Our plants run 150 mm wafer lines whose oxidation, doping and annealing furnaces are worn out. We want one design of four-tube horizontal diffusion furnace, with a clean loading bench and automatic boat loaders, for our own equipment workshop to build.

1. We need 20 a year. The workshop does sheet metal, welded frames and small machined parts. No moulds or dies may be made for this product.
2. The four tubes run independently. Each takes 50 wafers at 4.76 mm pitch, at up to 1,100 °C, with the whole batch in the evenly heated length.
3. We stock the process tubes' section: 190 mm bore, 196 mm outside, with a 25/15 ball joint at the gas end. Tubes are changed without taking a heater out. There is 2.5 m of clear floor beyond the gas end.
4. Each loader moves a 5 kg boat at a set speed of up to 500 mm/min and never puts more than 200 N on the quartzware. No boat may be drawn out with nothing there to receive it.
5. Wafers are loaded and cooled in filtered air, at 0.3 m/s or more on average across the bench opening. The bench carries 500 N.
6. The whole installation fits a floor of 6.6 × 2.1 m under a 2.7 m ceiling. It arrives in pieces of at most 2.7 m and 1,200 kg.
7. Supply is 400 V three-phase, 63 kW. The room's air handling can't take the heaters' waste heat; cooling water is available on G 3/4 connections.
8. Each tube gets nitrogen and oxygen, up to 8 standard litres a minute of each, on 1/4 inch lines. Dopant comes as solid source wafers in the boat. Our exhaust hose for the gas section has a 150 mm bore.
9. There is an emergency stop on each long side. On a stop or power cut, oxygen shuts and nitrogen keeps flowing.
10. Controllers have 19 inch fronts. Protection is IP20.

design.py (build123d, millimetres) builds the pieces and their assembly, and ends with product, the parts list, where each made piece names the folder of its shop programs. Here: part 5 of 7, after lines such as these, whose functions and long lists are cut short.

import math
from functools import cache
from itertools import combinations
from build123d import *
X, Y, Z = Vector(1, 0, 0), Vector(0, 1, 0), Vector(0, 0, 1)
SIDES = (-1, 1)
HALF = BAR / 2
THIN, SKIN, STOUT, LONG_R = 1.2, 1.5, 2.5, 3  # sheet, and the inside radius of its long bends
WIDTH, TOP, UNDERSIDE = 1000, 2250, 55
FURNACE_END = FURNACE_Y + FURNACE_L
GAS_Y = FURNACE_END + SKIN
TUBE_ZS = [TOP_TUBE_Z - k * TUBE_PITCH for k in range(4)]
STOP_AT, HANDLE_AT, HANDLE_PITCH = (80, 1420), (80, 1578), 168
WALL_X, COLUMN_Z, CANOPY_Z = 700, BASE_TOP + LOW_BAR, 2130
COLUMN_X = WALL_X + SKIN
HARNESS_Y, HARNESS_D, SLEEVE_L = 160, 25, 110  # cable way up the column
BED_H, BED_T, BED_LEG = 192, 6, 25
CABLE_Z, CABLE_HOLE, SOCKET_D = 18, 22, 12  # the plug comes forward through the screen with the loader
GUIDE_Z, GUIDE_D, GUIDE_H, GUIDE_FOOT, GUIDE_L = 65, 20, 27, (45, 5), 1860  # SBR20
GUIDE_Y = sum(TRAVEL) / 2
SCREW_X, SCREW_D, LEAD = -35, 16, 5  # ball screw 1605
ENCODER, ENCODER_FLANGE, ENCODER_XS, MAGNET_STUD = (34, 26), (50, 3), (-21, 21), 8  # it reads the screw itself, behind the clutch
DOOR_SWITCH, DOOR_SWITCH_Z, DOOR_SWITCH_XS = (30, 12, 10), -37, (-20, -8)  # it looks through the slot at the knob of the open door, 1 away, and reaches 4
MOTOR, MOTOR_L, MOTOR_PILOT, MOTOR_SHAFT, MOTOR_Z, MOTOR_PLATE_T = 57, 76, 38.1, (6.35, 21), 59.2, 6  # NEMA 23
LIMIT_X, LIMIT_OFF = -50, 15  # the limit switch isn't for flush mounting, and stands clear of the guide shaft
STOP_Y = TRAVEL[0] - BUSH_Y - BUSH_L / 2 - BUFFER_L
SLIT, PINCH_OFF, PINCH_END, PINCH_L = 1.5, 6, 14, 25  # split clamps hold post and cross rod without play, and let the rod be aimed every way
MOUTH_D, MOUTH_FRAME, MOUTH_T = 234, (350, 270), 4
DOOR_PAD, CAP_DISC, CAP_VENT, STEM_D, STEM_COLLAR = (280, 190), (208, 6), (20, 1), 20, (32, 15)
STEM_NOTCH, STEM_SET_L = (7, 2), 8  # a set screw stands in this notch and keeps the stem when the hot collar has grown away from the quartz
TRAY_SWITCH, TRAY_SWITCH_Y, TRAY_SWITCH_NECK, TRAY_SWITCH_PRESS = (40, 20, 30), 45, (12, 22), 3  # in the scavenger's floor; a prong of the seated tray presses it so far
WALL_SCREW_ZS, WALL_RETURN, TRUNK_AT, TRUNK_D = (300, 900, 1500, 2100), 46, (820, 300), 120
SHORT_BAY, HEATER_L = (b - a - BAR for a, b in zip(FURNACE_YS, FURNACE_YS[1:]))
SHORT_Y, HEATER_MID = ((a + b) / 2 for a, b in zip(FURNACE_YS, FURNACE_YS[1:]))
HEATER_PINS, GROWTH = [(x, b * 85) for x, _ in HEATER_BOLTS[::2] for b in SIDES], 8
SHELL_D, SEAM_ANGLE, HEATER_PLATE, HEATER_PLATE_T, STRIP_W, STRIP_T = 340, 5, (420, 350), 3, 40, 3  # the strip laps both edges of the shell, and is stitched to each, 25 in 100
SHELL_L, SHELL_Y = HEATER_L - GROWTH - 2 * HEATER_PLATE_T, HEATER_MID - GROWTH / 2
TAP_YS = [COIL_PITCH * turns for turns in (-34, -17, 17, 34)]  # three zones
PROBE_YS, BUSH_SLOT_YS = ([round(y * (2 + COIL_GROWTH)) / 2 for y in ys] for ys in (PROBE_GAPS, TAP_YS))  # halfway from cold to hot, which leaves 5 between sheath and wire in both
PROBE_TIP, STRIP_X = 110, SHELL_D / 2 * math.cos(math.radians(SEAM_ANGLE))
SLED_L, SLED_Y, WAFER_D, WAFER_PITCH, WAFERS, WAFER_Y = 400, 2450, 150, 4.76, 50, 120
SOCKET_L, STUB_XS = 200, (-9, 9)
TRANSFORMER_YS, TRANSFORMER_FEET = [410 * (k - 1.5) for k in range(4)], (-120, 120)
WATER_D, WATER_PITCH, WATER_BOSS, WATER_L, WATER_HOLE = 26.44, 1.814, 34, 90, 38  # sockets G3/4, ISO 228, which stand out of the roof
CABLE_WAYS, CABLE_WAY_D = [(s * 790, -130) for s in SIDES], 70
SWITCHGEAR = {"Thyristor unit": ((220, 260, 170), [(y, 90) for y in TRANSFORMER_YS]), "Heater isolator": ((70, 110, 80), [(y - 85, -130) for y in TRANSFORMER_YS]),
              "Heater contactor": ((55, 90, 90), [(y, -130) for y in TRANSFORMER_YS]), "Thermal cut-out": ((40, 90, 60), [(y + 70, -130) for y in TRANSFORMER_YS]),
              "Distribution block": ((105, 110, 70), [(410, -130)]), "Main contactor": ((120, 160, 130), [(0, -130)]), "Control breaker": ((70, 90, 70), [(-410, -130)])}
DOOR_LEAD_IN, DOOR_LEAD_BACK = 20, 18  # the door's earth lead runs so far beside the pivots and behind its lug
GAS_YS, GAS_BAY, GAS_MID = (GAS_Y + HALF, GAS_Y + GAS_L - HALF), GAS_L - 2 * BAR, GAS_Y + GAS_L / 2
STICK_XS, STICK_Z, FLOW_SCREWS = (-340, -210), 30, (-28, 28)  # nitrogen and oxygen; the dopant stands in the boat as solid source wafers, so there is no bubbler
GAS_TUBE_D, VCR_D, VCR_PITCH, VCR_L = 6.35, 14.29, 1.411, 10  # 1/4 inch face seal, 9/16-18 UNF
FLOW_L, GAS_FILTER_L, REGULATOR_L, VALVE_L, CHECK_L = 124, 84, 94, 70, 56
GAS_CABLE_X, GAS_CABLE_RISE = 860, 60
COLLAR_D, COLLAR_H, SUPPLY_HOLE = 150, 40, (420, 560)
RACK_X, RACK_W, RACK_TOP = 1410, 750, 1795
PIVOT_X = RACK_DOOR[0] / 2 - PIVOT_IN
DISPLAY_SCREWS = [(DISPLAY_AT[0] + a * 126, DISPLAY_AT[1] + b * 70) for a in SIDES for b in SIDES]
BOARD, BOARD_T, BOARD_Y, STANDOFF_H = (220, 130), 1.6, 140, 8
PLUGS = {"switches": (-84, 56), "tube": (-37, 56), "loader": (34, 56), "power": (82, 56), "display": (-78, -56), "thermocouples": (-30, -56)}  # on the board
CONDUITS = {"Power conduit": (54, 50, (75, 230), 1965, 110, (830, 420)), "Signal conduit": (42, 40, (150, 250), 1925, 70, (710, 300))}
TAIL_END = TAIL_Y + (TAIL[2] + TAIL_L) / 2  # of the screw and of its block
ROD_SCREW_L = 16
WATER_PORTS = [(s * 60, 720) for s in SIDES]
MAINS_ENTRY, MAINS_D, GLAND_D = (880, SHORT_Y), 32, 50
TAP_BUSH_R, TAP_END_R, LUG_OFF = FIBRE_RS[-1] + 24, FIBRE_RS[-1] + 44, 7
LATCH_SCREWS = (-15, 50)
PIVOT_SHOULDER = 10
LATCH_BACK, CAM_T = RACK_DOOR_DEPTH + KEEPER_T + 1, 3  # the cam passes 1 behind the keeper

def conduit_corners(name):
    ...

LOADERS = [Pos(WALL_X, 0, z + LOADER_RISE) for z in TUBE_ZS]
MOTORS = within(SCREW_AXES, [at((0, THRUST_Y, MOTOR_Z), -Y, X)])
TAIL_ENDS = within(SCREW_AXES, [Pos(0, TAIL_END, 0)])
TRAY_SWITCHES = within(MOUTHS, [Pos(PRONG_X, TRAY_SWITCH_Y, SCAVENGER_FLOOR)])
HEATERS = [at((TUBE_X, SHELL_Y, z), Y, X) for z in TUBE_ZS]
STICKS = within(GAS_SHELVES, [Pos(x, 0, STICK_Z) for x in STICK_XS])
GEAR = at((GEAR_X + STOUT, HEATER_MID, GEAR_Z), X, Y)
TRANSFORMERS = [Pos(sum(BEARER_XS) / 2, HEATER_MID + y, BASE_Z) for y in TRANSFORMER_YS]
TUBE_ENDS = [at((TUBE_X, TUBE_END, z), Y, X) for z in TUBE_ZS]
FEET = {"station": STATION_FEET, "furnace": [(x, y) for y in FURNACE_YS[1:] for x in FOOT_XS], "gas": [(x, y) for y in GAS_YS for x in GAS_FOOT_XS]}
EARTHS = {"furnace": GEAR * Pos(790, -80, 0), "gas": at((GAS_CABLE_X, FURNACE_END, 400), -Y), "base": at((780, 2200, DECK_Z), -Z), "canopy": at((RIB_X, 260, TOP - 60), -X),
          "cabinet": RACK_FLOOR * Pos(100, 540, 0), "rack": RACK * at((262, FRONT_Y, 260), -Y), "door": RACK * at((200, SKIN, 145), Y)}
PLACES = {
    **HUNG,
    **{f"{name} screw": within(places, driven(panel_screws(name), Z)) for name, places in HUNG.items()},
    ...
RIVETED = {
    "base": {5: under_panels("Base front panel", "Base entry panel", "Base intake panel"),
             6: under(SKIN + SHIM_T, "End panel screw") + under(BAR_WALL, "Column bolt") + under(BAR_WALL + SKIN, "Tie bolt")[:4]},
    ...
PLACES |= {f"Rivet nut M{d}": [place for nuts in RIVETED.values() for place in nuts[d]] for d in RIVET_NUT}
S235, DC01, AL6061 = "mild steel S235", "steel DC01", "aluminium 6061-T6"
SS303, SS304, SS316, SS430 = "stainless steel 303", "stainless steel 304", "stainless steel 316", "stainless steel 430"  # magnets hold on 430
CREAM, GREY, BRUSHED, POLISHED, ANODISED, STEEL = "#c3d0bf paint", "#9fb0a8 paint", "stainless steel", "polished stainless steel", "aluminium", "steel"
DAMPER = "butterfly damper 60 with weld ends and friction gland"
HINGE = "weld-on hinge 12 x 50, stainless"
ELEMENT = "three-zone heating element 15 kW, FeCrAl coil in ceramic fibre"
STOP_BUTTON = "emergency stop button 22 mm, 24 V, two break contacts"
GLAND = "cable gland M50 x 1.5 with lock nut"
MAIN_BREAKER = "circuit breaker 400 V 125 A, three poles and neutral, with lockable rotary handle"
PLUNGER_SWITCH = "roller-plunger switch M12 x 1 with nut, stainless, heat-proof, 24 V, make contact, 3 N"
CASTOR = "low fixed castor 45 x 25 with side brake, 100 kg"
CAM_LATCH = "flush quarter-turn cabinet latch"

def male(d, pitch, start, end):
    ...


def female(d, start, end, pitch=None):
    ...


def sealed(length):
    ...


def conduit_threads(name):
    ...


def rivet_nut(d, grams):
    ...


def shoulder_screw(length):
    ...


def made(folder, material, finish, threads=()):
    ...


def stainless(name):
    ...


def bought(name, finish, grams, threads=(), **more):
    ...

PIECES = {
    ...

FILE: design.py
    "Rod screw": bought("knurled thumb screw M6 x 16, stainless, with PTFE tip", BRUSHED, 27, [male(6, 1, (0, 0, 0), (0, 0, -ROD_SCREW_L))]),
    "Push rod": bought("quartz push rod, tube 20 x 2 x 1500, with hook and ground shank", "clear", 380, material="glass"),
    "Wall post": made("wall_post", S235, CREAM),
    "Furnace post": made("furnace_post", S235, CREAM),
    "Joint post": made("joint_post", S235, CREAM),
    "Furnace cross rail": made("cross_rail", S235, CREAM),
    "Furnace foot rail": made("foot_rail", S235, CREAM),
    "Furnace floor": made("furnace_floor", DC01, CREAM),
    "Short rail": made("short_rail", S235, CREAM),
    "Furnace rail": made("furnace_rail", S235, CREAM),
    "Heater upright": made("heater_upright", S235, CREAM),
    "Heater ledge": made("heater_ledge", S235, CREAM),
    "Bearer": made("bearer", S235, CREAM),
    "Gear plate": made("gear_plate", DC01, CREAM),
    "Breaker bracket": made("breaker_bracket", DC01, CREAM),
    "Thyristor unit": bought("thyristor unit, three isolated single-phase switches of 150 A, each with its return terminal, zero-crossing, on heat sink", "aluminium", 7500),
    "Heater isolator": bought("switch-fuse 400 V 50 A", "light grey plastic", 600),
    "Heater contactor": bought("contactor 400 V 50 A, coil 24 V, with auxiliary contact", "dark grey plastic", 600),
    "Distribution block": bought("distribution block 400 V 160 A, three poles, shrouded", "light grey plastic", 500),
    "Main breaker": bought(MAIN_BREAKER, "dark grey plastic", 2300),
    "Breaker handle": bought(MAIN_BREAKER, "#d8321e plastic", 80),
    "Breaker screw": stainless("ISO4762 M5x16"),
    "Control breaker": bought("circuit breaker 230 V 16 A, phase and neutral, with 30 mA residual-current trip", "light grey plastic", 350),
    "Main contactor": bought("contactor 400 V 160 A, coil 24 V", "dark grey plastic", 3000),
    "Switchgear screw": stainless("ISO4762 M5x16"),
    "Transformer": bought("heater transformer 400 V, 15 kVA, three isolated secondaries of 100 A on six terminals", "#6b4a32 paint", 100000),
    "Transformer bolt": stainless("ISO4762 M6x20"),
    "Radiator": bought("water-cooled radiator 1520 x 350 x 70, aluminium fins, ports G3/4, with flow switch", "aluminium", 24000,
                       [female(WATER_D, (*port, WATER_L), (*port, WATER_L - 20), WATER_PITCH) for port in WATER_PORTS]),
    "Radiator bolt": stainless("ISO4762 M6x16"),
    "Fan": bought("axial fan 254, 230 V 110 W, 1400 m3/h, with finger guard and failure alarm", "black paint", 2300),
    "Fan screw": stainless("ISO4762 M5x8"),
    "Fan nut": {"bought": "CLINCH M5"},
    "Water bush": bought("snap-in grommet 38", "black plastic", 2, material="PA6"),
    "Roof bush": bought("snap-in cable grommet 25", "black plastic", 2, material="PA6"),
    "Mains gland": bought(GLAND, "chrome", 150, [male(GLAND_D, 1.5, (0, 0, 0), (0, 0, -12))]),
    "Gland nut": bought(GLAND, "chrome", 25, [female(GLAND_D, (0, 0, 0), (0, 0, 6), 1.5)]),
    "Gear plate bush": bought("snap-in cable grommet 70", "black plastic", 5, material="PA6"),
    "Trunk bush": bought("snap-in cable grommet 120", "black plastic", 9, material="PA6"),
    "Partition bush": bought("snap-in cable grommet 25", "black plastic", 2, material="PA6"),
    "Thermal cut-out": bought("overtemperature thermal cut-out, three channels, 24 V, with terminal box", "light grey plastic", 300),
    "Furnace roof": made("furnace_roof", DC01, CREAM),
    "Furnace roof screw": stainless("ISO7380 M5x12"),
    "Scavenger panel": made("scavenger_panel", SS304, BRUSHED),
    "Isolator panel": made("isolator_panel", SS304, BRUSHED),
    "Heater panel": made("heater_panel", SS304, BRUSHED),
    "Panel lining": bought("foil-faced mineral wool slab 800 x 1540 x 20", "aluminium", 1600, material="ceramic"),
    "Transformer panel": made("transformer_panel", SS304, BRUSHED),
    "Switchgear panel": made("switchgear_panel", DC01, CREAM),
    "Emergency stop": bought(STOP_BUTTON, "#d8321e plastic", 70, [male(22, 1.5, (0, 0, 0), (0, 0, -12))]),
    "Stop nut": bought(STOP_BUTTON, "black plastic", 3, [female(22, (0, 0, 0), (0, 0, 6), 1.5)]),
    "Bow handle": bought("bow handle 168, stainless", POLISHED, 130, [female(5, (0, s * HANDLE_PITCH / 2, 0), (0, s * HANDLE_PITCH / 2, 12)) for s in SIDES]),
    "Handle screw": stainless("ISO7380 M5x10"),
    "Panel knob": made("knob", SS430, POLISHED),
    "Panel knob screw": stainless("ISO7380 M5x10"),
    "End wall": made("end_wall", SS304, BRUSHED),
    "End wall screw": stainless("ISO7380 M5x12"),
    "Tie bolt": stainless("ISO4762 M6x20"),
    "Mouth frame": made("mouth_frame", SS304, POLISHED),
    "Scavenger hood": made("scavenger_hood", SS316, BRUSHED),
    "Scavenger side": made("scavenger_side", SS316, BRUSHED),
    "Scavenger tray": made("scavenger_tray", SS316, BRUSHED),
    "Tray switch": bought(PLUNGER_SWITCH, BRUSHED, 110, [male(TRAY_SWITCH_NECK[0], 1, (0, 0, 0), (0, 0, TRAY_SWITCH_NECK[1]))]),
    "Tray switch nut": bought(PLUNGER_SWITCH, BRUSHED, 4, [female(TRAY_SWITCH_NECK[0], (0, 0, 0), (0, 0, 4), 1)]),
    "Exhaust duct": made("exhaust_duct", SS316, BRUSHED),
    "Duct lid": made("duct_lid", SS316, BRUSHED),
    "Damper body": bought(DAMPER, BRUSHED, 520, material=SS316),
    "Damper blade": bought(DAMPER, BRUSHED, 110, material=SS316),
    "Damper knob": made("damper_knob", SS303, POLISHED),
    "Knob set screw": stainless("ISO4026 M4x6"),
    "Tube door": made("tube_door", SS304, POLISHED),
    "Reflector": made("reflector", SS430, POLISHED),
    "Door pad": bought("ceramic fibre board 280 x 190 x 9.5", "white paint", 150, material="ceramic"),
    "Cap stud": stainless("STANDOFF M4x30"),
    "Cap spring": made("cap_spring", SS304, BRUSHED),
    "Cap washer": bought("large washer ISO 7093, 4.3 x 12 x 1, stainless", BRUSHED, 1),
    "Cap stud screw": stainless("ISO7380 M4x8"),
    "Cap carrier": made("cap_carrier", SS304, BRUSHED),
    "Stem collar": bought("set collar 20 x 32 x 15, tapped M6, stainless", BRUSHED, 57, [female(6, *((0, -d / 2, STEM_COLLAR[1] / 2) for d in (STEM_COLLAR[0], STEM_D)))], material=SS304),
    "Stem set screw": stainless(f"ISO4026 M6x{STEM_SET_L}"),
    "Door knob": made("knob", SS430, POLISHED),
    "Door knob screw": stainless("ISO7380 M5x10"),
    "Catch magnet": bought("pot magnet SmCo 12 x 8, M4 stud", STEEL, 7, [male(4, 0.7, (0, 0, 0), (0, 0, -MOUTH_T))]),
    "Hinge foot": bought(HINGE, POLISHED, 60, material=SS304),
    "Hinge leaf": bought(HINGE, POLISHED, 30, material=SS304),
    "Heater shell": made("heater_shell", SS304, BRUSHED),
    "Heater plate": made("heater_plate", SS304, BRUSHED),
    "Terminal strip": made("terminal_strip", SS304, BRUSHED),
    "Heater bolt": stainless("ISO4762 M6x16"),
    "Heater pin": shoulder_screw(2 * GROWTH),
    "Inner fibre": bought(ELEMENT, "#f4f1e8 paint", 4500, material="ceramic"),
    "Middle fibre": bought(ELEMENT, "#e9e4d4 paint", 4800, material="ceramic"),
    "Outer fibre": bought(ELEMENT, "#d9d2bd paint", 4700, material="ceramic"),
    "Vestibule": bought(ELEMENT, "#f4f1e8 paint", 2450, material="ceramic"),
    "Coil": bought(ELEMENT, "blackened steel", 18300),
    "Coil spacer": bought(ELEMENT, "white paint", 600, material="ceramic"),
    "Power tap": bought(ELEMENT, STEEL, 50),
    "Tap bush": bought(ELEMENT, "white paint", 22, material="ceramic"),
    "Thermocouple": bought("double thermocouple type S, ceramic sheath, M8 x 1", "white paint", 90, [male(8, 1, (0, 0, 0), (0, 0, -STRIP_T))]),
    "Tube collar": bought("tube collar of ceramic fibre, 196 x 260", "white paint", 220, material="ceramic"),
    "Rear collar": bought("tube collar of ceramic fibre, 196 x 260", "white paint", 50, material="ceramic"),
    "Process tube": bought("quartz process tube 190/196 x 2235, opaque neck, flange 216, ball joint 25/15", "clear", 8600, material="glass"),
    "Tube cap": bought("door plate of opaque quartz 208 x 6, with notched stem and vent grooves", "white paint", 455, material="glass"),
    "Heat plug": bought("end plug of rigid ceramic fibre 250", "#f4f1e8 paint", 1100, material="ceramic"),
    "Tube strap": made("tube_strap", SS304, BRUSHED),
    "Strap screw": stainless("ISO4762 M6x20"),
    "Gas inlet": bought("quartz ball socket 25/15 with two 1/4 stubs and pinch clamp", "clear", 60, material="glass"),
    "Sled": bought("quartz boat sled 400, with pull bar and opaque baffle", "clear", 700, material="glass"),
    "Wafer load": bought("boat of 50 silicon wafers, 150", "#30334a paint", 1750, material="glass", prop=True),
    "Gas near post": made("gas_near_post", S235, CREAM),
    "Gas far post": made("gas_far_post", S235, CREAM),
    "Gas cross rail": made("cross_rail", S235, CREAM),
    "Gas foot rail": made("foot_rail", S235, CREAM),
    "Gas floor": made("gas_floor", DC01, CREAM),
    "Gas end rail": made("gas_end_rail", S235, CREAM),
    "Gas rail": made("gas_rail", S235, CREAM),
    "Partition": made("partition", DC01, CREAM),
    "Gas shelf": made("gas_shelf", SS304, BRUSHED),
    "Gas shelf screw": stainless("ISO7380 M5x16"),
    "Shelf shim": bought("shim pack 6.4 x 14, 3 in all", BRUSHED, 3),
    "Flow controller": bought("mass-flow controller 10 slm, 24 V, normally open, 1/4 face seals", BRUSHED, 900, sealed(FLOW_L) + [female(4, (0, FLOW_L / 2 + y, -STICK_Z), (0, FLOW_L / 2 + y, 10 - STICK_Z)) for y in FLOW_SCREWS]),
    "Flow controller screw": stainless("ISO7380 M4x8"),
    "Gas filter": bought("in-line gas filter 316L, 1/4 face seals", POLISHED, 150, sealed(GAS_FILTER_L)),
    "Regulator": bought("pressure regulator with gauge 316L, 1/4 face seals", POLISHED, 1000, sealed(REGULATOR_L)),
    "Hand valve": bought("hand shut-off valve 316L, 1/4 face seals", POLISHED, 300, sealed(VALVE_L)),
    "Nitrogen valve": bought("diaphragm valve 316L, 24 V, normally open, 1/4 face seals", POLISHED, 350, sealed(VALVE_L)),
    "Oxygen valve": bought("diaphragm valve 316L, 24 V, normally closed, 1/4 face seals", POLISHED, 350, sealed(VALVE_L)),
    "Check valve": bought("check valve 316L, 1/4 face seal and stub", POLISHED, 90, sealed(CHECK_L)[1:]),
    "Gas roof": made("gas_roof", DC01, CREAM),
    "Gas roof screw": stainless("ISO7380 M5x12"),
    "Exhaust collar": made("exhaust_collar", S235, CREAM),
    "Gas panel": made("gas_panel", SS304, BRUSHED),
    "Gas end panel": made("gas_end_panel", DC01, CREAM),
    "Cabinet post": made("cabinet_post", S235, CREAM),
    "Cabinet sill": made("cabinet_sill", S235, CREAM),
    "Cabinet back rail": made("cabinet_back_rail", S235, CREAM),
    "Cabinet side rail": made("cabinet_side_rail", S235, CREAM),
    "Castor fork": bought(CASTOR, "blackened steel", 140),
    "Castor wheel": bought(CASTOR, "black plastic", 43, material="PA6"),
    "Castor screw": stainless("ISO4762 M6x16"),
    "Cabinet floor": made("cabinet_floor", DC01, CREAM),
    "Rack rail": made("rack_rail", DC01, CREAM),
    "Latch keeper": made("latch_keeper", DC01, CREAM),
    "Roll stop": made("roll_stop", S235, CREAM),
    "Cabinet side": made("cabinet_side", DC01, CREAM),
    "Cabinet back": made("cabinet_back", DC01, CREAM),
    "Power supply": bought("power supply 230 V to 24 V, 20 A, with fuse", "aluminium", 1600),
    "Safety relay": bought("emergency-stop safety relay 24 V, with drive contactor", "yellow plastic", 600),
    "Supply screw": stainless("ISO4762 M5x12"),
    "Controller front": made("controller_front", DC01, "#5d7470 paint"),
    "Switch panel": made("switch_panel", DC01, CREAM),
    "Blank front": made("blank_front", DC01, CREAM),
    "Front screw": stainless("ISO7380 M5x12"),
    "Chassis": made("chassis", DC01, "#5d7470 paint"),
    "Standoff": {"bought": "STANDOFF M3x8"},
    "Controller board": made("board", "FR4", "green plastic"),
    "Board screw": stainless("ISO7380 M3x6"),
    "Display": bought("serial display module 10.4 inch, 24 V", "#27474f plastic", 900, [female(3, (*s, -STOUT), (*s, -STOUT - 8)) for s in DISPLAY_SCREWS]),
    "Display screw": stainless("ISO7380 M3x8"),
    "Soft keys": bought("self-adhesive key strip, 10 keys", "#4aa3d8 plastic", 25),
    "Keypad": bought("self-adhesive keypad, 33 keys and a window", "#62a9c8 plastic", 60),
    "Rocker switch": bought("snap-in rocker switch 30 x 22, 24 V", "black plastic", 14, material="PA6"),
    "Pilot lamp": bought("snap-in pilot lamp 12, 24 V", "#3f7a52 plastic", 5, material="PA6"),
    "Cabinet door": made("cabinet_door", DC01, CREAM),
    "Pane": bought("toughened glass 490 x 1490 x 4", "clear", 7300, material="glass"),
    "Pivot washer": bought("nylon spacer 8.2 x 16 x 4", "white plastic", 1, material="PA6"),
    "Pivot screw": shoulder_screw(PIVOT_SHOULDER),
    "Latch body": bought(CAM_LATCH, "black plastic", 110, [female(4, (0, y, 0), (0, y, 9)) for y in LATCH_SCREWS]),
    "Latch plug": bought(CAM_LATCH, "chrome", 50, [female(5, (0, 0, -LATCH_BACK - CAM_T), (0, 0, 10 - LATCH_BACK - CAM_T))]),
    "Latch cam": made("latch_cam", SS304, BRUSHED),
    "Cam screw": stainless("ISO7380 M5x8"),
    "Latch screw": stainless("ISO7380 M4x8"),
    "Hood": made("hood", DC01, CREAM),
    "Hood spacer": made("hood_spacer", AL6061, ANODISED),
    "Hood screw": stainless("ISO4762 M5x55"),
    "Power conduit": bought("flexible spiral conduit 54, polyurethane, with M50 fittings", "#8f968c plastic", 2600, conduit_threads("Power conduit"), material="TPU"),
    "Power conduit nut": bought("conduit lock nut M50 x 1.5", "zinc steel", 30, [female(50, (0, 0, 0), (0, 0, 6), 1.5)]),
    "Signal conduit": bought("flexible spiral conduit 42, polyurethane, with M40 fittings", "#8f968c plastic", 2000, conduit_threads("Signal conduit"), material="TPU"),
    "Signal conduit nut": bought("conduit lock nut M40 x 1.5", "zinc steel", 30, [female(40, (0, 0, 0), (0, 0, 6), 1.5)]),
    "Base front panel screw": stainless("ISO7380 M5x12"),
    "Base entry panel screw": stainless("ISO7380 M5x12"),
    "Base intake panel screw": stainless("ISO7380 M5x12"),
    "Column panel screw": stainless("ISO7380 M5x12"),
    "Scavenger panel screw": stainless("ISO7380 M5x12"),
    "Isolator panel screw": stainless("ISO7380 M5x12"),
    "Heater panel screw": stainless("ISO7380 M5x12"),
    "Transformer panel screw": stainless("ISO7380 M5x12"),
    "Switchgear panel screw": stainless("ISO7380 M5x12"),
    "Gas panel screw": stainless("ISO7380 M5x12"),
    "Gas end panel screw": stainless("ISO7380 M5x12"),
    "Cabinet side screw": stainless("ISO7380 M5x12"),
    "Cabinet back screw": stainless("ISO7380 M5x12"),
    "Rivet nut M5": rivet_nut(5, 2),
    "Rivet nut M6": rivet_nut(6, 4),
    "Earth stud": bought("weld stud M6 x 16 with earth lug, lock washer and nut", STEEL, 9, material=S235),
}


# ==== Names of copies
def every(*pieces):
    return [f"{name}-{k + 1}" for name in pieces for k in range(len(PLACES[name]))]


def share(k, count, *pieces):
    """The copies of these pieces that belong to unit k of count like units."""
    return [copy for name in pieces for each in [len(PLACES[name]) // count] for copy in every(name)[k * each:(k + 1) * each]]


def tube(k, *pieces):
    return share(k, len(TUBE_ZS), *pieces)


def place_of(copy):
    name, _, number = copy.rpartition("-")
    return PLACES[name][int(number) - 1]


def point(place, *offset):
    return (place * Pos(*offset)).position


# ==== Order of assembly
def put(copies, way, travel):
    return [{"put": copies, "from": way, "travel": travel}]


def singly(copies, way, travel):
    return [step for copy in copies for step in put([copy], way, travel)]


def endwise(copies, travel, sign=1):
    """Each comes in along its own z axis."""
    ways = {}
    for copy in copies:
        ways.setdefault(tuple(round(sign * v) for v in place_of(copy).z_axis.direction), []).append(copy)
    return [step for way, some in ways.items() for step in put(some, way, travel)]


def screw_in(*lists):
    return [step for copies in lists for step in endwise(copies, float(PIECES[copies[0].rpartition("-")[0]]["bought"].rpartition("x")[2]) + 2)]


def reach_in(copies, *path):
    """Fasteners in a closed corner: the way from their place outward."""
    return [{"put": copies, "path": path}]


def aside(name, steps, way, travel):
    return [{"group": name, "steps": steps}, *put(["@" + name], way, travel)]


def first(*copies):
    return [{"put": list(copies)}]


def hang(*panels):
    return [step for name in panels for step in endwise(every(name), 30, -1) + screw_in(every(f"{name} screw"))]


def feet(module):
    start = sum(len(FEET[m]) for m in list(FEET)[:list(FEET).index(module)])
    return [every(name)[start:start + len(FEET[module])] for name in ("Foot boss", "Foot")]


def stand(module):
    return [step for copies in feet(module) for step in put(copies, -Z, 60)]


def rivet(frame):
    """Rivet nuts are set once their frame is coated."""
    earlier = list(RIVETED)[:list(RIVETED).index(frame)]
    return endwise([copy for d, nuts in RIVETED[frame].items() for copy in every(f"Rivet nut M{d}")[sum(len(RIVETED[f][d]) for f in earlier):][:len(nuts)]], 15)


def earth(*names):
    return [f"Earth stud-{list(EARTHS).index(name) + 1}" for name in names]


def sideways(*pieces):
    """Rails come in from the outer side."""
    return [step for copy in every(*pieces) for step in put([copy], -place_of(copy).x_axis.direction, 60)]


def prefilter_steps(k, inward, travel):
    return put(share(k, 2, "Prefilter nut"), -inward, 110) + put(share(k, 2, "Prefilter"), inward, travel) + screw_in(share(k, 2, "Prefilter screw"))


def base_steps():
    rail, end = every("Plinth rail"), every("Plinth end")
    return (first(rail[0]) + put(end[:1], -Y, 60) + put(end[1:], Y, 60) + put(rail[1:], X, 60) + put(every("Base floor"), Z, 20) + put(every("Base post"), Z, 60)
            + put(every("Base sill"), Z, 550) + sideways("Base rail") + put(every("Bench rail"), Z, 60) + put(every("Blower deck"), Z, 60) + put(every("Riser"), Z, 40) + reach_in(earth("base"), -Z * 80, X * 260)
            + stand("station") + rivet("base") + put(every("Blower nut"), Z, 50) + prefilter_steps(1, Z, 600)
            + [{"put": [copy], "path": [-Z * 60, -X * WIDTH]} for copy in every("Blower")] + reach_in(every("Blower screw"), -Z * 80, X * 200)
            + aside("end panel", first("End panel-1") + put(["Hand recess-1"], Y, 50) + put(["Recess trim-1"], -Y, 10), -Y, 50)
            + put(share(0, 2, "Panel shim"), -Y, 40) + reach_in(share(0, 2, "End panel screw"), X * 22, Y * 60, -X * 100) + reach_in(share(1, 2, "End panel screw"), -X * 22, Y * 60, X * 100)
            + aside("bench", first("Bench top-1") + put(every("Bench stiffener"), -Z, 40) + put(every("Bench joist"), -Z, 40) + rivet("bench"), Z, 40) + reach_in(every("Bench bolt"), -Z * 80, Y * 40, -X * 650))


def column_steps():
    frame = (first("Loader post-1") + put(["Foot tie-1", "Head tie-1"], X, 20) + put(["Column post-1"], X, 20))
    for k in range(2):
        frame += (put(share(k, 2, "Filter rail", "Column rail"), Y, 20) + put(share(k, 2, "Filter post"), -X, 60)
                  + put([f"Loader post-{k + 2}", f"Column post-{k + 2}"], Y, 20) + put([f"Foot tie-{k + 2}", f"Head tie-{k + 2}"], Y, 60))
    return (aside("column", frame + put(["Column end-1"], Y, 20) + put(["Roll stop-1"], -Y, 20), Z, 40) + put(every("Column bolt"), Z, 90) + rivet("column") + put(every("Cable sleeve"), Z, SLEEVE_L + 10)
            + endwise(every("Panel seal", "Rail seal", "Cover seal", "Cover end seal"), 10) + put(["Column cover-1"], -Y, 50)
            + [step for k, side in enumerate(SIDES, 2) for step in reach_in(share(k, 4, "Panel shim"), Y * 60, -Z * 80 * side, X * 260)] + screw_in(every("Column cover screw"))
            + singly(every("Air screen"), -X, 20) + screw_in(every("Screen screw")) + put(every("Corner bead"), -X, 30))


def loader_steps(k):
    def of(*pieces):
        return tube(k, *pieces)

    pulleys = first(*of("Motor pulley", "Screw pulley")) + [{"put": of("Belt"), "in_place": "threaded"}]  # the belt doesn't pass their flanges, so all three go on as one
    rings = list(zip(of("Thrust inner ring"), of("Thrust outer ring")))
    drive = (first(*of("Ball screw", "Ball nut")) + put(of("Nut bracket"), Y, 1500) + screw_in(of("Ball nut screw")) + put(of("Thrust block"), -Y, 80)
             + put(rings[1], -Y, 70) + put(rings[0], -Y, 70) + put(of("Lock nut"), -Y, 50) + put(of("Motor plate"), -Y, 50) + screw_in(of("Motor plate screw"))
             + put(of("Motor stator", "Motor rotor"), Y, 60) + screw_in(of("Motor screw")) + put(of("Clutch hub"), -Y, 40) + aside(f"pulleys {k + 1}", pulleys, -Y, 40)
             + put(of("Clutch nut"), -Y, 25) + screw_in(of("Clutch set screw"), of("Pulley set screw"))
             + put(of("Tail inner ring", "Tail outer ring"), Y, 20) + put(of("Tail clip"), -place_of(of("Tail clip")[0]).x_axis.direction, 20) + put(of("Tail block"), Y, 30)
             + put(of("Encoder magnet", "Door switch", "Door holder"), Y, 15) + put(of("Encoder"), Y, 15) + screw_in(of("Encoder screw"), of("Door switch screw", "Door holder screw")))
    unit = (first(*of("Loader bed")) + put(of("Guide rail"), -X, 40) + screw_in(of("Rail screw")) + put(of("Ball bushing")[:2], Y, 1500) + put(of("Ball bushing")[2:], Y, 1500)
            + put(of("Stop bracket"), -X, 40) + screw_in(of("Stop screw")) + endwise(of("Buffer"), 9) + endwise(of("Limit switch"), 20, -1)
            + endwise(of("Buffer nut"), 10) + endwise(of("Switch nut"), 25) + endwise(of("Loader socket"), 20)
            + aside(f"drive {k + 1}", drive, -X, 70) + screw_in(of("Block screw")) + put(of("Carriage plate"), -X, 20) + screw_in(of("Bushing screw"), of("Bracket screw"))
            + put(of("Arm pin"), -X, 20))
    cover = first(*of("Loader cover")) + put(of("Rod shelf"), -X, 20) + put(of("Shelf end"), -X, 20) + screw_in(of("Shelf end screw"))
    thumbs = of("Thumb screw")
    holder = (first(*of("Rod holder")) + put(of("Stop pin"), -Y, 20) + put(of("Rod sleeve"), Y, 60) + put(of("Rod lever"), -Y, 20)
              + put(of("Cross rod"), X, 60) + screw_in(of("Holder screw")))
    arm = first(*of("Post")) + put(of("Arm"), Z, 60) + put(of("Cross clamp"), -Z, 100) + aside(f"holder {k + 1}", holder, -X, 60) + endwise(thumbs[1:], PINCH_L + 2)
    return (aside(f"loader {k + 1}", unit, -X, 60) + put(of("End cap")[:1], -Y, 50) + put(of("End cap")[1:], Y, 50) + put(of("Loader washer"), -X, 80) + screw_in(of("Loader bolt"))
            + aside(f"cover {k + 1}", cover, -X, 80) + screw_in(of("Loader cover screw"))
            + aside(f"arm {k + 1}", arm, -X, 60) + screw_in(of("Arm screw")) + endwise(thumbs[:1], PINCH_L + 2)
            + put(of("Push rod"), *((Y, 150) if k < 2 else (Z, 30))) + screw_in(of("Lever screw")) + endwise(of("Rod screw"), 15))


def canopy_steps():
    canopy = (first("Canopy-1") + put(["Canopy corner-1"], Z, 130) + put(["Canopy rib-1"], Z, 130) + put(every("Canopy beam"), Z, 130) + endwise(earth("canopy"), 20) + put(["Rib bush-1"], -X, 20) + put(["Name plate-1"], -X, 10))
    return (aside("canopy", canopy, Z, 40) + put(every("Canopy bolt"), Z, 130)
            + aside("lamps", first("Canopy roof-1") + put(every("Lamp"), -Z, 20) + screw_in(every("Lamp screw")), Z, 80) + screw_in(every("Canopy roof screw"))
            + put(["Diffuser-1", "Ceiling liner-1"], -Z, 10) + put(["Diffuser clip-1"], -Z, 10) + screw_in(every("Diffuser screw"), every("Liner screw"), every("Clip screw"))
            + [{"put": [copy], "in_place": "poured"} for copy in every("Sealant fillet")])


def filter_steps():
    """Each goes in from the rear, as it is changed: low under the rail, then up to its seat."""
    steps = []
    for k, (cell, gasket) in enumerate(zip(every("Fine filter"), every("Filter gasket"))):
        steps += [{"group": f"filter {k + 1}", "steps": first(cell) + put([gasket], -X, 10)}, *reach_in([f"@filter {k + 1}"], X * 20, -Z * 40, X * 260)]
    return steps + put(every("Filter bolt"), X, 280)


def heater_steps(k):
    def of(*pieces):
        return tube(k, *pieces)

    heater = (first(*of("Coil", "Coil spacer", "Inner fibre", "Middle fibre", "Outer fibre", "Vestibule", "Power tap", "Tap bush")) + put(of("Heater shell"), Y, HEATER_L + 20)
              + put(of("Terminal strip"), X, 50) + endwise(of("Heater plate"), 20) + endwise(of("Thermocouple"), 70))
    bolts = [step for name, way in (("Heater bolt", Y), ("Heater pin", -Y)) for n, side in enumerate(SIDES) for step in reach_in(share(2 * k + n, 8, name), way * 30, X * 400 * side)]
    return put(of("Tube collar"), Y, 80) + aside(f"heater {k + 1}", heater, -X, 720) + bolts


def end_wall_steps():
    steps = (first("End wall-1") + put(every("Mouth frame"), -Y, 20) + put(every("Scavenger hood"), Y, 20) + put(every("Scavenger side"), X, 20) + put(every("Scavenger tray"), Y, 320)
             + [step for k in range(4) for step in put(tube(k, "Damper body", "Damper blade"), Y, 200)] + put(["Exhaust duct-1"], -X, 20) + put(["Duct lid-1"], -X, 60)
             + put(every("Damper knob"), -Y, 20) + screw_in(every("Knob set screw")) + endwise(every("Catch magnet"), 10) + put(["Trunk bush-1"], -Y, 20))
    for k in range(4):
        door = (first(*tube(k, "Tube door")) + put(tube(k, "Door pad"), Y, 30) + aside(f"reflector {k + 1}", first(*tube(k, "Reflector")) + put(tube(k, "Cap stud"), -Y, 40), Y, 30)
                + put(tube(k, "Door knob"), -Y, 20) + screw_in(tube(k, "Door knob screw")) + put(tube(k, "Cap spring"), Y, 40)
                + aside(f"carrier {k + 1}", first(*tube(k, "Cap carrier")) + put(tube(k, "Stem collar"), -Y, 20), Y, 40)
                + put(tube(k, "Cap washer"), Y, 10) + screw_in(tube(k, "Cap stud screw")) + put(tube(k, "Tube cap"), Y, 30) + screw_in(tube(k, "Stem set screw")))
        steps += aside(f"door {k + 1}", door, -Y, 60) + [step for pair in zip(tube(k, "Hinge foot"), tube(k, "Hinge leaf")) for step in put(pair, X, 30)]
    return steps + reach_in(every("Tray switch"), -Z * 46, X * 200) + reach_in(every("Tray switch nut"), Z * 80, Y * 300)


def furnace_steps():
    cross, low = every("Furnace cross rail"), every("Furnace foot rail")
    steps = (first(cross[0]) + put(["Wall post-1"], -X, 20) + put(["Wall post-2"], X, 20) + put(every("Short rail", "Breaker bracket"), Y, 20) + put(every("Furnace post"), Y, 20) + put(low[:1] + cross[1:3], Y, 60)
             + put(every("Heater upright")[:2], Y, 60) + put(every("Furnace rail", "Bearer", "Gear plate"), Y, 20) + put(every("Joint post"), Y, 20) + put(low[1:] + cross[3:], Y, 60)
             + put(every("Heater upright")[2:], Y, 60) + put(every("Heater ledge"), -X, 720) + put(["Furnace floor-1"], -Z, 20) + endwise(earth("furnace"), 20) + stand("furnace") + rivet("furnace")
             + put(every("Transformer"), -X, 500) + screw_in(every("Transformer bolt")) + put(every("Gear plate bush"), X, 350) + put(every(*SWITCHGEAR), X, 350) + screw_in(every("Switchgear screw"))
             + put(["Main breaker-1", "Breaker handle-1"], X, 130) + screw_in(every("Breaker screw"))
             + [{"put": ["Radiator-1"], "path": [-Z * (WATER_L + 10), -X * 750]}] + reach_in(every("Radiator bolt"), -Z * 90, -X * 750)
             + aside("end wall", end_wall_steps(), -Y, 340) + screw_in(every("End wall screw")))
    for k in reversed(range(4)):
        steps += heater_steps(k)
    for k in range(4):
        load = aside(f"load {k + 1}", first(*tube(k, "Sled")) + put(tube(k, "Wafer load"), Z, 40), -Y, SLED_L + 80)
        steps += put(tube(k, "Rear collar"), Y, 80) + aside(f"tube {k + 1}", first(*tube(k, "Process tube")) + load, Y, 2150)
    roof = first("Furnace roof-1") + put(every("Fan nut"), -Z, 10) + put(every("Mains gland", "Water bush", "Roof bush"), Z, 20) + put(["Gland nut-1"], -Z, 20)
    return steps + aside("furnace roof", roof, Z, 60) + screw_in(every("Furnace roof screw")) + put(every("Fan"), Z, 20) + screw_in(every("Fan screw"))


def gas_steps():
    cross = every("Gas foot rail", "Gas cross rail")
    steps = (first("Gas near post-1") + put(cross, X, 20) + put(["Gas near post-2"], X, 20) + put(["Partition-1"], -Y, 20) + put(every("Partition bush"), Y, 60)
             + put(every("Gas rail"), Y, 20) + put(every("Gas far post"), Y, 20) + put(every("Gas end rail"), Y, 60)
             + put(["Gas floor-1"], -Z, 20) + endwise(earth("gas"), 20) + stand("gas") + rivet("gas"))
    for k in reversed(range(4)):
        shelf = first(*tube(k, "Gas shelf"))
        for line, valve in enumerate(tube(k, "Nitrogen valve", "Oxygen valve"), 2 * k):
            flow, *inlet_side, check = share(line, 8, "Flow controller", "Gas filter", "Regulator", "Hand valve", "Check valve")
            shelf += aside(f"gas line {line + 1}", first(flow) + singly(inlet_side, Y, 15) + singly([valve, check], -Y, 15), Z, 20)
        steps += aside(f"gas shelf {k + 1}", shelf + screw_in(tube(k, "Flow controller screw")), -X, WIDTH)
        steps += put(tube(k, "Shelf shim")[:2], -X, 60) + put(tube(k, "Shelf shim")[2:], X, 60)
        steps += [step for n, side in enumerate(SIDES) for step in reach_in(tube(k, "Gas shelf screw")[n::2], Y * -20 * side, -Z * 30, -X * WIDTH)]
    return steps + aside("gas roof", first("Gas roof-1") + put(["Exhaust collar-1"], Z, 20), Z, 20) + screw_in(every("Gas roof screw"))


def tube_end_steps():
    """From inside the gas cabinet, once it has been joined to the furnace."""
    return [step for name in ("Heat plug", "Tube strap", "Strap screw", "Gas inlet") for step in reach_in(every(name), Y * 200, X * 800)]


def cabinet_steps():
    post = every("Cabinet post")
    steps = (first(post[0]) + put(every("Cabinet sill"), X, 20) + put(post[1:2], X, 20) + put(every("Cabinet side rail"), Y, 20) + put(["Cabinet floor-1"], Y, 560) + put(post[2:], Y, 20)
             + put(every("Cabinet back rail"), Y, 60) + put(every("Rack rail", "Latch keeper"), -Y, 80) + put(["Roll stop-2"], Y, 20) + endwise(earth("cabinet", "rack"), 20) + rivet("cabinet")
             + [step for k in range(4) for step in put(share(k, 4, "Castor fork", "Castor wheel"), -Z, 20)] + screw_in(every("Castor screw"))
             + put(["Power supply-1", "Safety relay-1"], Z, 100) + screw_in(every("Supply screw")))
    for k in range(4):
        unit = (first(*tube(k, "Controller front")) + put(tube(k, "Chassis"), Y, 20) + put(tube(k, "Standoff"), -Z, 12) + put(tube(k, "Display"), Y, 30) + screw_in(tube(k, "Display screw"))
                + put(tube(k, "Soft keys", "Keypad"), -Y, 10) + put(tube(k, "Controller board"), Z, 120) + screw_in(tube(k, "Board screw")))
        steps += aside(f"controller {k + 1}", unit, -Y, 340)
    door = first("Cabinet door-1") + endwise(earth("door"), 30) + put(["Pane-1"], Y, 30) + put(["Latch body-1", "Latch plug-1"], -Y, 40) + screw_in(every("Latch screw"))
    return (steps + aside("switches", first("Switch panel-1") + put(every("Rocker switch", "Pilot lamp"), -Y, 35), -Y, 110) + put(every("Blank front"), -Y, 80) + screw_in(every("Front screw"))
            + aside("cabinet door", door, -Y, 40) + put(["Pivot washer-1"], -Y, 30) + reach_in(["Pivot screw-1"], Z * 24, Y * 46.5, Z * RACK_TOP)
            + reach_in(["Pivot screw-2"], -Z * 24, Y * 46.5, Z * 120) + put(["Latch cam-1"], Y, 10) + screw_in(every("Cam screw"))
            + put(every("Hood spacer"), Z, 20) + put(["Hood-1"], Z, 50) + screw_in(every("Hood screw")) + hang("Cabinet side"))


def dressed_panels():
    """Panels that get their fittings from behind before they are hung."""
    steps = aside("intake", first("Base intake panel-1") + prefilter_steps(0, -X, 30), X, 40)
    for k, (panel, out) in enumerate(zip(every("Scavenger panel", "Isolator panel"), (-X, X))):
        fittings = put(share(k, 2, "Emergency stop", "Bow handle"), out, 50) + put(share(k, 2, "Stop nut"), -out, 50) + screw_in(share(k, 2, "Handle screw"))
        steps += aside(f"stop panel {k + 1}", first(panel) + fittings, out, 60)
    for k, panel in enumerate(every("Transformer panel")):
        steps += aside(f"low panel {k + 1}", first(panel) + put(share(k, 2, "Panel knob"), -X, 20) + screw_in(share(k, 2, "Panel knob screw")), -X, 40)
    for k, panel in enumerate(every("Column panel")):
        steps += aside(f"plenum panel {k + 1}", first(panel) + put(share(k, 2, "Panel bar"), -X, 40) + put(share(k, 2, "Panel stay"), -X, 40), X, 40)
    for k, (panel, lining) in enumerate(zip(every("Heater panel"), every("Panel lining"))):
        steps += aside(f"lined panel {k + 1}", first(panel) + endwise([lining], 30), X * SIDES[k // 2], 30)
    return steps + screw_in(*(every(f"{name} screw") for name in ("Base intake panel", "Scavenger panel", "Isolator panel", "Transformer panel", "Column panel", "Heater panel")))


# Screws on the drives, the blowers and the fans are set with threadlocker
CONDUIT_NUTS = every(*(f"{name} nut" for name in CONDUITS))
ORDER = (base_steps() + column_steps() + [step for k in reversed(range(4)) for step in loader_steps(k)] + canopy_steps() + filter_steps()
         + aside("furnace", furnace_steps(), Y, 100) + aside("gas cabinet", gas_steps(), Y, 200) + put(every("Tie bolt"), Y, 70) + tube_end_steps() + dressed_panels() + hang("Base entry panel")
         + aside("control cabinet", cabinet_steps(), X, 100) + [{"put": [copy], "in_place": "threaded"} for copy in every(*CONDUITS)]  # the conduits are bent into place
         + reach_in(CONDUIT_NUTS[::2], -Z * 120, Y * 500) + reach_in(CONDUIT_NUTS[1::2], -X * 20, Y * 200, -X * WIDTH)
         + hang("Cabinet back", "Base front panel", "Switchgear panel", "Gas panel", "Gas end panel") + endwise(every("Flush pull"), 20, -1) + put(every("Loading tray"), Z, 15))


# ==== Cables
# Each tube, 38 A: two cores of 10 mm2 through its switch-fuse (50 A) and its own contactor to its transformer.
# Each zone, 100 A at 37.5, 75 and 37.5 V: a loop of its own in 35 mm2, from an isolated secondary through one thyristor switch to the zone's first tap, and back from its second.
#   That makes six leads a tube; two loops share one tap and nothing else, so any zone fires alone.
# 230 V, 13.4 A: one phase from ahead of the main contactor and the blue neutral from the main breaker's fourth pole feed the two-pole control breaker (16 A).
#   From there cables with phase, neutral and earth run to the blowers (2 x 4.4 A), lamps (0.6 A), roof fans (1.5 A) and the power supply in the control cabinet (2.5 A).
# 24 V, 20 A: from the power supply to the four controller boards (4 A each); the drive rail passes through the safety relay, which also holds in the main contactor.
# Loader cable, 12 cores: the stepper (set to 1.2 A a phase, no brake), both limit switches, the door switch and the encoder.
#   The encoder is absolute: nothing is homed, a slip of the clutch shows at once, and the boat is stopped on the tray.
# Tube cable, 16 cores: three firing lines, two valves, two flow controllers with a signal common of their own, the contactor's auxiliary contact, the alarm of fans and water, and the tray switch.
#   All these switches work optocouplers at 24 V. A gate holds the stepper's driver off unless that tube's door is on its holder and its tray is hooked in.
# Thermocouples: screened compensating cable without a joint, alone in the signal conduit, from the head to the board; the second elements go to their tube's cut-out, which opens that tube's contactor only.
# Both stop buttons lie in series on the safety relay: either one drops the heaters, the drives, the gas valves and the flow controllers, so that oxygen shuts and nitrogen opens fully.
# The radiator's flow switch drops the main contactor too. Each row of switches and lamps hangs on its own board.
# Earth: the supply's core goes to the furnace's stud, and on to a stud in each other frame and in the cabinet door; the lamps' cable takes it to the canopy. Panels are bonded by their screws, on bare rings.
# Other runs are multicore cables with their return, and those among the heaters have silicone insulation. Gas tubes and water hoses are listed as cables too
def cable(d, finish, *corners):
    """A run on the frame through its corners, each rounded; a corner may be (point, radius)."""
    points = [Vector(c[0]) if len(tuple(c)) == 2 else Vector(c) for c in corners]
    ways = [(b - a).normalized() for a, b in zip(points, points[1:])]
    through = [(points[0], ways[0])]
    for k, corner in enumerate(corners[1:-1], 1):
        r = corner[1] if len(tuple(corner)) == 2 else 3.2 * d
        through += [(points[k] - ways[k - 1] * r, ways[k - 1]), (points[k] + ways[k] * r, ways[k])]
    return {"d": d, "finish": finish, "through": [["frame", p, way] for p, way in [*through, (points[-1], ways[-1])]]}


def in_conduit(name, u, v):
    """The corners of a cable that lies u and v off the conduit's middle, from under the hood to inside the base."""
    a, b, c, e, f = conduit_corners(name)
    r = CONDUITS[name][4]
    return [a + Vector(u, -v, -90), (b + Vector(u, -v, v), r), (c + Vector(u, v, v), r), (e + Vector(u, v, -u), r), f + Vector(-60, v, -u)]


def in_ring(k, count, r):
    return r * math.cos(2 * math.pi * k / count), r * math.sin(2 * math.pi * k / count)


def through_trunk(a, b, z):
    """From height z in the station's base, a and b off the middle of the grommet in the end wall, into the furnace."""
    return [(TRUNK_AT[0] + a, 2100, z), (TRUNK_AT[0] + a, 2280, TRUNK_AT[1] + b), (TRUNK_AT[0] + a, 2560, TRUNK_AT[1] + b)]


def plug(k, name):
    return point(PLACES["Controller board"][k], *PLUGS[name], BOARD_T + 8)


def from_board(k, name, rise):
    start, lane = plug(k, name), 370 + 14 * k
    return [start, start + Z * 55, (start.X, lane, start.Z + 55), (start.X, lane, rise)]


def gear(name, k, along, up):
    """A terminal on the upper (1) or lower (-1) side of a piece of switchgear."""
    (_, h, deep), places = SWITCHGEAR[name]
    return point(GEAR, places[k][0] + along, places[k][1] + up * h / 2, deep / 2)


def looped(d, start, end, rise, lane=None):
    """From terminal to terminal, standing off by rise; with a lane, out in front of the switchgear."""
    z = (max if rise > 0 else min)(start.Z, end.Z) + rise
    detour = [(lane, start.Y, z), (lane, end.Y, z)] if lane else []
    return cable(d, "black rubber", start, (start.X, start.Y, z), *detour, (end.X, end.Y, z), end)

def loader_cables(k):
    loader, (a, b) = LOADERS[k], in_ring(k, 4, 7)
    riser, socket = (COLUMN_X + HALF + a, HARNESS_Y + b), point(loader, -BED_T - 4, HARNESS_Y, CABLE_Z)
    way_in, low = in_conduit("Power conduit", *in_ring(2 * k, 8, 15)), 150 + 9 * k
    along = [socket, socket - X * 12, point(loader, -22, HARNESS_Y + 30, 36), point(loader, -9, HARNESS_Y + 60, 36), point(loader, -9, TAIL_END + 60, 36)]  # past the carriage, on the floor of the bed
    ends = (point(loader, LIMIT_X, 2 * GUIDE_Y - STOP_Y + 24, GUIDE_Z - LIMIT_OFF), point(TAIL_ENDS[k], 0, ENCODER[1], 0), point(TAIL_ENDS[k], -14, DOOR_SWITCH[1], DOOR_SWITCH_Z))
    return [cable(7, "grey rubber", *from_board(k, "loader", 1680), *way_in, (way_in[-1].X, way_in[-1].Y, low), (*riser, low),
                  (*riser, 760), (740, riser[1], 830), (740, HARNESS_Y, socket.Z), (WALL_X + 10, HARNESS_Y, socket.Z)),
            cable(3, "black rubber", socket, socket - X * 14, point(loader, SCREW_X, HARNESS_Y + 22, CABLE_Z), point(loader, SCREW_X, HARNESS_Y + 12, MOTOR_Z - 24), point(MOTORS[k], 0, 4 - MOTOR / 2, -MOTOR_L - 6)),
            cable(2.5, "black rubber", socket, socket - X * 10, point(loader, LIMIT_X, HARNESS_Y + 6, GUIDE_Z + LIMIT_OFF), point(loader, LIMIT_X, STOP_Y - 24, GUIDE_Z + LIMIT_OFF)),
            *(cable(2.5, "black rubber", *along, (end.X, along[-1].Y, end.Z), end) for end in ends)]


def heater_cables(k):
    z, y = TUBE_ZS[k], HEATER_MID + TRANSFORMER_YS[k]
    top, way = point(TRANSFORMERS[k], 0, 0, 350), point(GEAR, *CABLE_WAYS[k // 2], 0)
    runs = []
    for j, side in enumerate(SIDES):
        a, b = in_ring(2 * k + j, 4, 12)
        out, lane = gear("Heater contactor", k, 12 * side, 1), 845 + 9 * (2 * k + j)
        runs += [looped(8, gear("Distribution block", 0, 12 * (2 * k + j) - 42, 1), gear("Heater isolator", k, 18 * side, 1), 28, lane),
                 looped(8, gear("Heater isolator", k, 18 * side, -1), gear("Heater contactor", k, -12 * side, -1), -35 + 6 * side),
                 cable(8, "black rubber", out, out + Z * 28, (lane, out.Y, out.Z + 28), (lane, out.Y, way.Z + b), (lane, way.Y + a, way.Z + b), (560, way.Y + a, way.Z + b), (560, way.Y + a, 500),
                       (480, y - 85 + 12 * j, 500), (top.X, y - 85 + 12 * j, 500), top + Y * (12 * j - 85))]
    lugs = [lug for start, end in zip(TAP_YS, TAP_YS[1:]) for lug in (start + LUG_OFF, end - LUG_OFF)]  # each zone's switched lead, then its return; an inner tap takes a lug on each side
    for j, lug in enumerate(lugs):
        feed, terminal = gear("Thyristor unit", k, 15 * j - 102, 1), gear("Thyristor unit", k, 16 * j - 8, 1)
        winding, end, x = top + Y * (24 * j - 40), point(HEATERS[k], TAP_END_R - 6, 0, lug), 730 + 18 * k
        across = [(x, end.Y, 700), (terminal.X, terminal.Y, 700)] if abs(end.Y - terminal.Y) > 90 else [(terminal.X, terminal.Y, 650)]
        runs += [cable(12, "black rubber", winding, (winding.X, winding.Y, 550), (590, feed.Y, 550), (590, feed.Y, 640), (feed.X, feed.Y, 640), feed),
                 cable(14, "black rubber", end, (x, end.Y, z), *across, terminal)]
    return runs


def signal_cables(k):
    z, box, lane = TUBE_ZS[k], gear("Thermal cut-out", k, 0, -1), 920 + 9 * k
    way_in, (a, b) = in_conduit("Power conduit", *in_ring(2 * k + 1, 8, 15)), in_ring(k, 4, 9)
    runs = [cable(9, "grey rubber", *from_board(k, "tube", 1660), *way_in, (way_in[-1].X, way_in[-1].Y, 190 + b), (TRUNK_AT[0] + a, 1050, 190 + b), *through_trunk(a, b, 190 + b),
                  (lane, 2800, 120), (lane, box.Y, 120), (box.X, box.Y, 120), box)]
    way_in, (a, b) = in_conduit("Signal conduit", *in_ring(k, 4, 7)), in_ring(k + 0.5, 4, 22)
    fork, trip = Vector(lane, 2900, z), gear("Thermal cut-out", k, 0, 1)
    runs += [cable(8, "orange rubber", *from_board(k, "thermocouples", 1640), *way_in[:-1], way_in[-1] + X * 25, (way_in[-1].X + 25, 900, way_in[-1].Z), (TRUNK_AT[0] + a, 1050, 130 + b),
                   *through_trunk(a, b, 130 + b), (lane, 2850, TRUNK_AT[1] + b), (lane, 2850, z), fork),
             cable(8, "orange rubber", fork, fork - Y * 40, (lane, fork.Y - 40, trip.Z + 30), (lane, trip.Y, trip.Z + 30), trip + Z * 30, trip)]
    runs += [cable(5, "orange rubber", fork, (lane, SHELL_Y + probe, z), point(HEATERS[k], STRIP_X + STRIP_T + 34, 0, probe)) for probe in PROBE_YS]
    firing, coil, alarm = gear("Thyristor unit", k, 90, 1), gear("Heater contactor", k, 22, -1), gear("Main contactor", 0, 45, 1)
    runs += [cable(5, "grey rubber", box + Y * 12, box + Vector(0, 12, -30), (865, box.Y + 12, box.Z - 30), (865, firing.Y, 600), (firing.X, firing.Y, 600), firing),
             cable(4, "yellow rubber", box - Y * 12, box + Vector(0, -12, -20), coil - Z * 20, coil),
             cable(4, "yellow rubber", alarm, alarm + Z * 30, (870, alarm.Y, alarm.Z + 30), (870, trip.Y + 12, trip.Z + 20), trip + Vector(0, 12, 20), trip + Y * 12)]
    tray, x = point(TRAY_SWITCHES[k], TRAY_SWITCH[0] / 2, 0, -TRAY_SWITCH[2] / 2), 820 + 5 * k
    runs += [cable(4, "grey rubber", tray, (x, tray.Y, tray.Z), (x, 2800, tray.Z), (x, 2800, trip.Z + 25), (x, trip.Y - 12, trip.Z + 25), trip + Vector(0, -12, 25), trip - Y * 12)]
    height = z + GAS_CABLE_RISE
    for line, stub in zip(STICKS[2 * k:2 * k + 2], STUB_XS):
        port, valve, x = point(line, 0, 0, 100), point(line, 0, -FLOW_L / 2 - VALVE_L / 2, 69), GAS_CABLE_X + stub / 3
        runs += [cable(5, "grey rubber", box + X * stub, box + Vector(stub, 0, -40), (lane - 30, box.Y, box.Z - 40), (lane - 30, FURNACE_END - 110, box.Z - 40), (lane - 30, FURNACE_END - 110, height),
                       (x, FURNACE_END - 60, height), (x, GAS_Y + 400, height), (port.X, port.Y, height), port),
                 cable(3, "grey rubber", port, port + Vector(0, -20, 40), valve + Z * 60, valve)]
        outlet, inlet = point(line, 0, -FLOW_L / 2 - VALVE_L - CHECK_L - VCR_L, 0), point(line, 0, FLOW_L / 2 + GAS_FILTER_L + REGULATOR_L + VALVE_L, 0)
        neck, (a, b) = point(TUBE_ENDS[k], stub, 0, SOCKET_L), in_ring(STICKS.index(line), len(STICKS), 18)
        hole = (WIDTH / 2 + SUPPLY_HOLE[0] + a, GAS_MID + SUPPLY_HOLE[1] + b)
        runs += [cable(GAS_TUBE_D, "white plastic", outlet, outlet - Y * 100, neck + Y * 100, neck), cable(GAS_TUBE_D, BRUSHED, (*hole, TOP + 20), (*hole, inlet.Z), (inlet.X, hole[1], inlet.Z), inlet)]
    return runs


def door_lead(start, end):
    """From the rack's earth stud to the door's, in a loop toward the pivots with slack for the whole swing; its lower half goes with the door."""
    x, y = RACK_X + PIVOT_X - DOOR_LEAD_IN, end.Y + DOOR_LEAD_BACK
    lead = cable(4, "green rubber", start, (start.X, y, start.Z), (x, y, start.Z), (x, y, end.Z), (end.X, y, end.Z), end)
    for stop in lead["through"][len(lead["through"]) // 2:]:
        stop[0] = "cabinet door"
    return lead
